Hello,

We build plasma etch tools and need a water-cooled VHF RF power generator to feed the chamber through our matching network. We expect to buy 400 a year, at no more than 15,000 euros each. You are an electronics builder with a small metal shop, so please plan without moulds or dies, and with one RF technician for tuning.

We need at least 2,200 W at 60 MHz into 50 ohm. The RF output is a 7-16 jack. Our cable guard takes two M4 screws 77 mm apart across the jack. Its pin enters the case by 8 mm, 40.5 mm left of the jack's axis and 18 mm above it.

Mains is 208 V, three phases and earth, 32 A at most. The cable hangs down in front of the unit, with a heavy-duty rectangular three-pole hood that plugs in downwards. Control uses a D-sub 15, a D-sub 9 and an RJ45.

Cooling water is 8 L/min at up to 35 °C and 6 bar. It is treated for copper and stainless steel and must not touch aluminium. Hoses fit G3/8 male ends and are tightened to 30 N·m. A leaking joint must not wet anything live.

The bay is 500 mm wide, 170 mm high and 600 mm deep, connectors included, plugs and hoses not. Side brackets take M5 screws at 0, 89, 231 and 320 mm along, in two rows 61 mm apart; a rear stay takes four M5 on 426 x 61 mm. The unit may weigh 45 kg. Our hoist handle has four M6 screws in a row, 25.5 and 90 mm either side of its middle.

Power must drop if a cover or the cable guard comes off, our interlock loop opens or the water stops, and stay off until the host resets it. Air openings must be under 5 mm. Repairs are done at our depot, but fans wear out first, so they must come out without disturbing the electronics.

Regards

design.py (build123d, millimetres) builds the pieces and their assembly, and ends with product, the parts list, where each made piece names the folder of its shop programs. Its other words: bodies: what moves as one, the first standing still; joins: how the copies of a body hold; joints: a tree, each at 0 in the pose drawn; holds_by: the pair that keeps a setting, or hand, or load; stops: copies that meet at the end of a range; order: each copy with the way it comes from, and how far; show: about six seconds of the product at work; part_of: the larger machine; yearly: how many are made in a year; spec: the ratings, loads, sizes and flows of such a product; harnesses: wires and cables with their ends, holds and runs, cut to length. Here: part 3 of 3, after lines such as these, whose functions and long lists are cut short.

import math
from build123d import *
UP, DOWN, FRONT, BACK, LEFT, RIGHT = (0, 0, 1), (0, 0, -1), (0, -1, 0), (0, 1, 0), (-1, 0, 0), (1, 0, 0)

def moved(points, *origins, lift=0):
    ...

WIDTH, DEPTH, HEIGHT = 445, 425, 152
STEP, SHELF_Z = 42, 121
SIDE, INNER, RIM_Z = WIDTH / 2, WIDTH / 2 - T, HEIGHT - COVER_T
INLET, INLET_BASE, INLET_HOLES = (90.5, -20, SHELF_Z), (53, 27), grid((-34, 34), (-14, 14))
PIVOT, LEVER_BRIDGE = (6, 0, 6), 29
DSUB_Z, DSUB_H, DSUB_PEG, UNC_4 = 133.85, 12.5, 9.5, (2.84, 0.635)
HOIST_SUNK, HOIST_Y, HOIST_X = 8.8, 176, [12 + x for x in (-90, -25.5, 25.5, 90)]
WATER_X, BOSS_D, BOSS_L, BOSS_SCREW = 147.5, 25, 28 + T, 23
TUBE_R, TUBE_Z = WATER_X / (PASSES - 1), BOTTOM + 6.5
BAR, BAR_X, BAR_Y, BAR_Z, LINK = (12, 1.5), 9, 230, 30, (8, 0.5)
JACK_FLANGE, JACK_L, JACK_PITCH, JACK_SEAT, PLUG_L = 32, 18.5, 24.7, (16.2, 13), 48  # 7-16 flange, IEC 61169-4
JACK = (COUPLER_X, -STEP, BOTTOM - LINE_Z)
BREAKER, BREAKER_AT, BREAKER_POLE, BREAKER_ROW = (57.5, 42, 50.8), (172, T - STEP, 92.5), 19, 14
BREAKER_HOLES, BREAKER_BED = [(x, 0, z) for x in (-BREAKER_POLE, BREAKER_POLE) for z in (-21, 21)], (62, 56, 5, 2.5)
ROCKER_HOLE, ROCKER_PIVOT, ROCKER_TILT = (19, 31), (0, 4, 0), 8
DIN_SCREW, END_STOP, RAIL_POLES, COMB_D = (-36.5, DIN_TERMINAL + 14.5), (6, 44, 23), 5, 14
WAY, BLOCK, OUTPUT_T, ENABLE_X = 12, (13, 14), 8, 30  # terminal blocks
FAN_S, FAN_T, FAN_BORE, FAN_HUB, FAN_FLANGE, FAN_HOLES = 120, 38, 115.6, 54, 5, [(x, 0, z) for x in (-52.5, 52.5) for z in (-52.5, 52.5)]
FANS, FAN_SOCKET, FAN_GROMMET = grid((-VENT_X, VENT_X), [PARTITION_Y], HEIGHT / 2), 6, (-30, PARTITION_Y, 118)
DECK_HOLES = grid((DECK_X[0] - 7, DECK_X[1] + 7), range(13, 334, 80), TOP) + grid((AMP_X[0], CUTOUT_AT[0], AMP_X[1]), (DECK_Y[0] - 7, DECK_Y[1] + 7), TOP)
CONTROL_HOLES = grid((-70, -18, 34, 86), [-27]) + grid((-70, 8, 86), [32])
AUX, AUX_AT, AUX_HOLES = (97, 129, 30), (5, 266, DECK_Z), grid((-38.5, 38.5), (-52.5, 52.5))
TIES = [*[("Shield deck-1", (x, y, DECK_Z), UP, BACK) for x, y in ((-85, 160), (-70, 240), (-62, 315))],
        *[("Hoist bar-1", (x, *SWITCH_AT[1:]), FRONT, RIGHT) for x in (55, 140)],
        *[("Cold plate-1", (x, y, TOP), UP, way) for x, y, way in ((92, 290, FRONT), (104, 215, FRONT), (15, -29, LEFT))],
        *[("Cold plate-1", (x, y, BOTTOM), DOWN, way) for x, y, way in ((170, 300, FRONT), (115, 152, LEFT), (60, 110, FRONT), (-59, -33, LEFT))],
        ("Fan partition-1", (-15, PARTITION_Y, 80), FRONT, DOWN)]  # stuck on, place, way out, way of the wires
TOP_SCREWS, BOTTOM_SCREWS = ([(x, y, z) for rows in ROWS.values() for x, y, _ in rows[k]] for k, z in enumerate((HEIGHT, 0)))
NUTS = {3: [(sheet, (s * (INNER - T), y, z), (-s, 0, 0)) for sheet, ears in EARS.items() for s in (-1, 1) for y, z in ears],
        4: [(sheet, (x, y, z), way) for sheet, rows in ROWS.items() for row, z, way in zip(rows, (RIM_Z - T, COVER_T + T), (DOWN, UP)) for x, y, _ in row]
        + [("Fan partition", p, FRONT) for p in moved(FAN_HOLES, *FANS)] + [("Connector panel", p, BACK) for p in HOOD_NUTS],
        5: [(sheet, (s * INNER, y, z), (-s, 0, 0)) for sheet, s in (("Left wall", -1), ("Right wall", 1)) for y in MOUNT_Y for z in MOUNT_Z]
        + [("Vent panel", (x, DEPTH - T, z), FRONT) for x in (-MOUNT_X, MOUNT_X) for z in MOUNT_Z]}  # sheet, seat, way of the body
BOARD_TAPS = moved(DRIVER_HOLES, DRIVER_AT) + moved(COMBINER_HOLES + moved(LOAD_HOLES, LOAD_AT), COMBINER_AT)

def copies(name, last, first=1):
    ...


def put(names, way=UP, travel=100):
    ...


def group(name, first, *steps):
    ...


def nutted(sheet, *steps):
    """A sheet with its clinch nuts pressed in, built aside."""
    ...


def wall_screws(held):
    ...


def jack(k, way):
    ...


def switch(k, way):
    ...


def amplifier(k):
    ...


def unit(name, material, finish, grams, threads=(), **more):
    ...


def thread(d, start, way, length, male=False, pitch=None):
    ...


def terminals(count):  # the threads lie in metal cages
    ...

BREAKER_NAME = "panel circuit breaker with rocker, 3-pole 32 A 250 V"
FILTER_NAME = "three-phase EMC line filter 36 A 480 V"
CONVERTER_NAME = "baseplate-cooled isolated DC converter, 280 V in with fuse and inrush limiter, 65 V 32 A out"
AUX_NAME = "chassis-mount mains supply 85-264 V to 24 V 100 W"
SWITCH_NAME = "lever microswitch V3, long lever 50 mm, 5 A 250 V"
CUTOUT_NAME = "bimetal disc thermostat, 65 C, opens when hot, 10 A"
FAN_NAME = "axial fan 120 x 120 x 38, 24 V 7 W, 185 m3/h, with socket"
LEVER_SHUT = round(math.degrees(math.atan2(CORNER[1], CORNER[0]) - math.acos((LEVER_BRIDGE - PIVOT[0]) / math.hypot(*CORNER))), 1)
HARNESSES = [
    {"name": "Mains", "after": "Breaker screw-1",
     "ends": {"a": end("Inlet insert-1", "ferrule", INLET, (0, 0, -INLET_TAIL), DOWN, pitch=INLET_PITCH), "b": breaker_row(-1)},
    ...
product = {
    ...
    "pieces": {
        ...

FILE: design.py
        "Jack post": unit("D-sub jack post 4-40 UNC", "brass", "nickel", 0.8, [thread(UNC_4[0], (0, 0, 0), DOWN, 5.5, True, UNC_4[1])]),
        "Transistor": unit("push-pull LDMOS transistor 65 V, 1800 W RF, earless flange", "copper", "white plastic", 13),
        "Core half": unit("NiZn ferrite ER core half 44 x 16 x 12, VHF grade, permeability 16", "ferrite", "dark grey plastic", 30),
        "Isolation resistor": unit("flanged RF resistor 100 ohm, rated 800 W", "copper", "white plastic", 38),
        "Harmonic load": unit("flanged RF resistor 50 ohm, rated 60 W", "copper", "white plastic", 5),
        "DIN rail": unit("top-hat rail 35 x 7.5 x 104, EN 60715", "zinc steel", "zinc steel", 37),
        "Main breaker": unit(BREAKER_NAME, "PBT-GF30 V0", "black plastic", 200, [thread(3, p, BACK, 5) for p in BREAKER_HOLES]),  # threads in brass inserts
        "Breaker rocker": unit(BREAKER_NAME, "PC V0", "white plastic", 4),
        "Auxiliary fuses": unit("rail fuse holder 2-pole, with fuses 10 x 38, 4 A 500 V", "PA6-GF30 V0", "light grey plastic", 130, terminals(2)),
        "Contactor": unit("modular contactor 3-pole 40 A, coil 24 V DC", "PA6-GF30 V0", "light grey plastic", 400, terminals(3)),
        "End stop": unit("screw end bracket for a 35 mm rail", "aluminium", "aluminium", 13, [thread(3, (0, 0, END_STOP[2]), DOWN, 17)]),
        "Comb busbar": unit("insulated three-phase pin busbar 63 A, 5 poles, with feed terminals", "copper", "light grey plastic", 70),
        "Line filter": unit(FILTER_NAME, "aluminium", "aluminium", 700),
        "Filter terminals": unit(FILTER_NAME, "PA6 V0", "grey plastic", 12),
        "Rectifier": unit("three-phase diode bridge module 100 A 800 V", "PBT-GF30 V0", "black plastic", 190),
        "DC converter": unit(CONVERTER_NAME, "aluminium", "aluminium", 1600),
        "Converter input": unit(CONVERTER_NAME, "PA6 V0", "grey plastic", 8),
        "Converter output": unit(CONVERTER_NAME, "PBT-GF30 V0", "black plastic", 12, [thread(5, (x, 0, 0), FRONT, OUTPUT_T - 0.5) for x in (-BAR_X, BAR_X)]),  # threads in brass inserts
        "Auxiliary supply": unit(AUX_NAME, "aluminium", "aluminium", 340, [thread(3, p, UP, 3) for p in AUX_HOLES]),
        "Auxiliary terminals": unit(AUX_NAME, "PA6 V0", "black plastic", 18),
        "Cover switch": unit(SWITCH_NAME, "pbt", "black plastic", 6.1),
        "Switch lever": unit(SWITCH_NAME, "stainless steel 304", "stainless steel", 1),
        "Cut-out cap": unit(CUTOUT_NAME, "aluminium", "aluminium", 0.8),
        "Cut-out bracket": unit(CUTOUT_NAME, "zinc steel", "zinc steel", 1.5),
        "Cut-out tabs": unit(CUTOUT_NAME, "tinned brass", "tin", 1.4),
        "Cut-out body": unit(CUTOUT_NAME, "phenolic", "black plastic", 2.4),
        "Fan frame": unit(FAN_NAME, "PBT-GF30", "black plastic", 180),
        "Fan rotor": unit(FAN_NAME, "PBT-GF30", "dark grey plastic", 124),
        "Grommet": unit("rubber grommet for a 20 mm hole, 20 x 15, 1.5 mm panel", "rubber", "black rubber", 2),
        "Tie mount": unit("self-adhesive cable tie mount 13 x 13", "PA6", "white plastic", 0.4),
    },
    "bodies": {"case": ["Cold plate-1"], "lever": ["Inlet lever-1"], "rocker": ["Breaker rocker-1"], "rotor 1": ["Fan rotor-1"], "rotor 2": ["Fan rotor-2"]},
    "joins": [
        *[[f"Clinch nut M{d}-{k}", f"{sheet}-1", "press"] for d in NUTS for k, (sheet, _, _) in enumerate(NUTS[d], 1)],  # nuts, standoffs and stud are clinched into an undercut
        *[[name, "Shield deck-1", "press"] for name in copies("Standoff", len(CONTROL_HOLES))],
        *[[f"Tie mount-{k}", host, "glue"] for k, (host, *_) in enumerate(TIES, 1)],
        ["Earth stud-1", "Connector panel-1", "press"], ["Water tube-1", "Cold plate-1", "glue"],
        *[[name, "Control board-1", "solder"] for name in ("Analog socket-1", "Host socket-1")],
        *[[name, "Combiner board-1", "solder"] for name in copies("Combiner coil", 2) + copies("Filter coil", 2) + copies("RF link", 4, 3) + ["Launcher pin-1", "Isolation resistor-1", "Harmonic load-1"]],
        *[join for k in (1, 2) for join in (
            [f"Water boss-{k}", "Water tube-1", "solder"],  # silver braze, by torch
            [f"Transistor-{k}", f"Heat spreader-{k}", "solder"], [f"Amplifier board-{k}", f"Heat spreader-{k}", "solder"],
            [f"Feedthrough-{k}", "Coupler board-1", "solder"], [f"RF link-{k}", "Driver board-1", "solder"],
            [f"Core half-{k}", f"Amplifier board-{k}", "glue"], [f"Core half-{k + 2}", f"Core half-{k}", "glue"],
            [f"Primary sleeve-{k}", f"Primary strap-{k}", "solder"], [f"Jack contact-{k}", "Main line-1", "solder"],
            *[[name, f"Amplifier board-{k}", "solder"] for name in (f"Transistor-{k}", f"Primary strap-{k}", f"Secondary winding-{k}", f"RF link-{k}", f"RF link-{k + 2}", *copies("Busbar", 2 * k, 2 * k - 1))])],
    ],
    "joints": [
        {"name": "latch", "type": "hinge", "on": "case", "moves": "lever", "at": moved([PIVOT], INLET)[0], "axis": FRONT, "range": [0, LEVER_SHUT], "holds_by": ["Inlet housing-1", "Inlet lever-1"]},
        {"name": "breaker", "type": "hinge", "on": "case", "moves": "rocker", "at": moved([ROCKER_PIVOT], BREAKER_AT)[0], "axis": LEFT, "range": [0, 2 * ROCKER_TILT], "holds_by": ["Main breaker-1", "Breaker rocker-1"]},
        *[{"name": f"fan {k}", "type": "hinge", "on": "case", "moves": f"rotor {k}", "at": p, "axis": BACK} for k, p in enumerate(moved(FANS, (0, FAN_T / 2, 0)), 1)],
    ],
    "stops": [{"joint": "latch", "at": angle, "between": ["Inlet lever-1", "Inlet housing-1"]} for angle in (0, LEVER_SHUT)],
    "order": [
        {"put": ["Cold plate-1"]}, group("tube", "Water tube-1", put(copies("Water boss", 2), FRONT)), put("@tube", DOWN),
        put(copies("Tie mount", 8, 6)), put(copies("Tie mount", 12, 9), DOWN),
        *[put([f"DC converter-{k}", f"Converter input-{k}", f"Converter output-{k}"], DOWN) for k in (1, 2)],
        put("Rectifier-1", DOWN), put(copies("Spring washer", 22, 13), DOWN), put(copies("Supply screw", 10), DOWN),
        group("bracket", "Switch bracket-1", *switch(2, BACK)), put("@bracket", DOWN), put(copies("Bracket screw", 2), DOWN), *switch(3, DOWN),
        amplifier(1), put("@amplifier 1"), amplifier(2), put("@amplifier 2"),
        put(copies("Spring washer", 12)), put(copies("Spreader screw", 12)), put(copies("Terminal washer", 4), BACK, 20), put(copies("Busbar screw", 4), BACK, 20),
        put([f"Cut-out {part}-1" for part in ("cap", "body", "bracket", "tabs")]), put(copies("Cut-out screw", 2)),
        group("coupler", "Coupler body-1", put("Coupler board-1", DOWN), put(copies("Sensor screw", 4), DOWN), put(copies("Feedthrough", 2), LEFT),
              *jack(2, BACK), put("Main line-1", FRONT, 120)),
        put("@coupler", DOWN), put(copies("Coupler screw", 4), DOWN),
        put(["Launcher-1", "Launcher insulator-1", "Launcher pin-1"], DOWN), put(copies("Launcher screw", 2), DOWN), put("Line plug-1", BACK, 20),
        group("combiner", "Combiner board-1", put("Isolation resistor-1"), put(copies("Combiner coil", 2) + copies("Filter coil", 2))), put("@combiner"),
        put(["Driver board-1", "Harmonic load-1", "DIN rail-1"]), put(["Line filter-1", *copies("Filter terminals", 2)]), put(copies("Spring washer", 28, 23)),
        put(copies("Board screw", len(BOARD_TAPS)) + copies("Supply screw", 16, 11) + copies("Rail screw", 2)), put(copies("RF link", 4)),
        *[put(name, RIGHT, 120) for name in ("End stop-1", "Auxiliary fuses-1", "Contactor-1", "End stop-2")],
        put("Comb busbar-1", FRONT, 20), put(copies("Terminal screw", RAIL_POLES) + copies("Clamp screw", 2)),
        group("deck", "Shield deck-1", put(copies("Standoff", len(CONTROL_HOLES)), DOWN, 25), put(copies("Grommet", 4) + copies("Tie mount", 3)),
              put(["Auxiliary supply-1", "Auxiliary terminals-1"]), put(copies("Auxiliary washer", 4), DOWN, 20), put(copies("Auxiliary screw", 4), DOWN, 20)),
        put("@deck"), put(copies("Deck screw", len(DECK_HOLES))),
        group("control", "Control board-1", put(["Analog socket-1", "Host socket-1"])), put("@control"), put(copies("Control screw", len(CONTROL_HOLES))),
        put("Short lacing bar-1", LEFT, 20), nutted("Left wall"), put("@Left wall", LEFT), put("Lacing bar-1", RIGHT),
        nutted("Right wall"), put("@Right wall", RIGHT), *wall_screws("Cold plate"),
        nutted("Connector panel", put("Earth stud-1", BACK, 20), put("Earth washer-1", FRONT), put("Earth washer-2", FRONT), put("Earth nut-1", FRONT),
               put("Inlet plate-1", BACK), put(copies("Inlet screw", 4)),
               put(["Inlet housing-1", "Inlet gasket-1", "Inlet insert-1", "Inlet lever-1", *copies("Inlet pin", 3), *copies("Inlet earth clip", 2)]),
               put(copies("Housing screw", 2), DOWN, 20), put(["Main breaker-1", "Breaker rocker-1"], BACK), put(copies("Breaker screw", 4), FRONT)),
        put("@Connector panel", FRONT), *wall_screws("Connector panel"), put(copies("Terminal washer", 6, 5)), put(copies("Earth screw", 2)),  # ring lugs go under first
        put(copies("Jack post", 4), FRONT), *jack(1, FRONT), {"put": ["Coupler lid-1"], "path": [(0, 6, 0), (0, 0, -100)]}, put(copies("Lid screw", 6), DOWN),
        put(copies("Boss flange", 2), DOWN), put(copies("Boss washer", 4), FRONT), put(copies("Boss screw", 4), FRONT), put(copies("Water nipple", 2), FRONT),
        nutted("Fan partition", put(["Grommet-5", "Tie mount-13"], FRONT), *[put([f"Fan frame-{k}", f"Fan rotor-{k}"], BACK) for k in (1, 2)],
               put(copies("Spring washer", 36, 29), BACK), put(copies("Fan screw", 8), BACK)),
        put("@Fan partition", BACK), *wall_screws("Fan partition"),
        group("hoist", "Hoist bar-1", put(copies("Tie mount", 5, 4), FRONT), *switch(1, FRONT)),
        put(copies("Hoist post", 2)), put("@hoist"), put(copies("Post screw", 2)),
        nutted("Vent panel"), put("@Vent panel", BACK), *wall_screws("Vent panel"),
        put("Bottom cover-1", DOWN), put(copies("Cover screw", 2 * len(TOP_SCREWS), len(TOP_SCREWS) + 1), DOWN, 15),
        put("Top cover-1"), put(copies("Cover screw", len(TOP_SCREWS)), UP, 15),
    ],
    "harnesses": HARNESSES,
    "show": [{"move": {"latch": LEVER_SHUT}, "seconds": 1}, {"move": {"breaker": 2 * ROCKER_TILT}, "seconds": 0.5}, {"move": {"fan 1": 1800, "fan 2": 1800}, "seconds": 3, "steady": True},
             {"move": {"breaker": 0}, "seconds": 0.5}, {"move": {"latch": 0}, "seconds": 1}],
    "spec": {
        "size": [WIDTH, None, HEIGHT], "grams": 38600, "volts": 208, "watts": 4400, "bar": 6, "range_c": [5, 35],
        "wetted": ["Water tube-1", *copies("Water boss", 2), *copies("Water nipple", 2)],
        "mates": [["RF jack-1", "7-16 jack", moved([JACK], (0, -JACK_L, 0))[0], FRONT], ["Water nipple-1", "G3/8"], ["Water nipple-2", "G3/8"], ["Earth stud-1", "M6"], ["Hoist bar-1", "M6"]],
        "flows": [{"of": "water", "bar": 6, "in": (-WATER_X, -STEP - BOSS_L - 15, TUBE_Z), "out": (WATER_X, -STEP - BOSS_L - 15, TUBE_Z), "bore": 7.5}],
        "loads": [{"on": "Hoist bar-1", "newtons": 380, "way": UP, "at": (12, HOIST_Y, RIM_Z)}, {"in": "Water tube-1", "bar": 6}],
    },
}
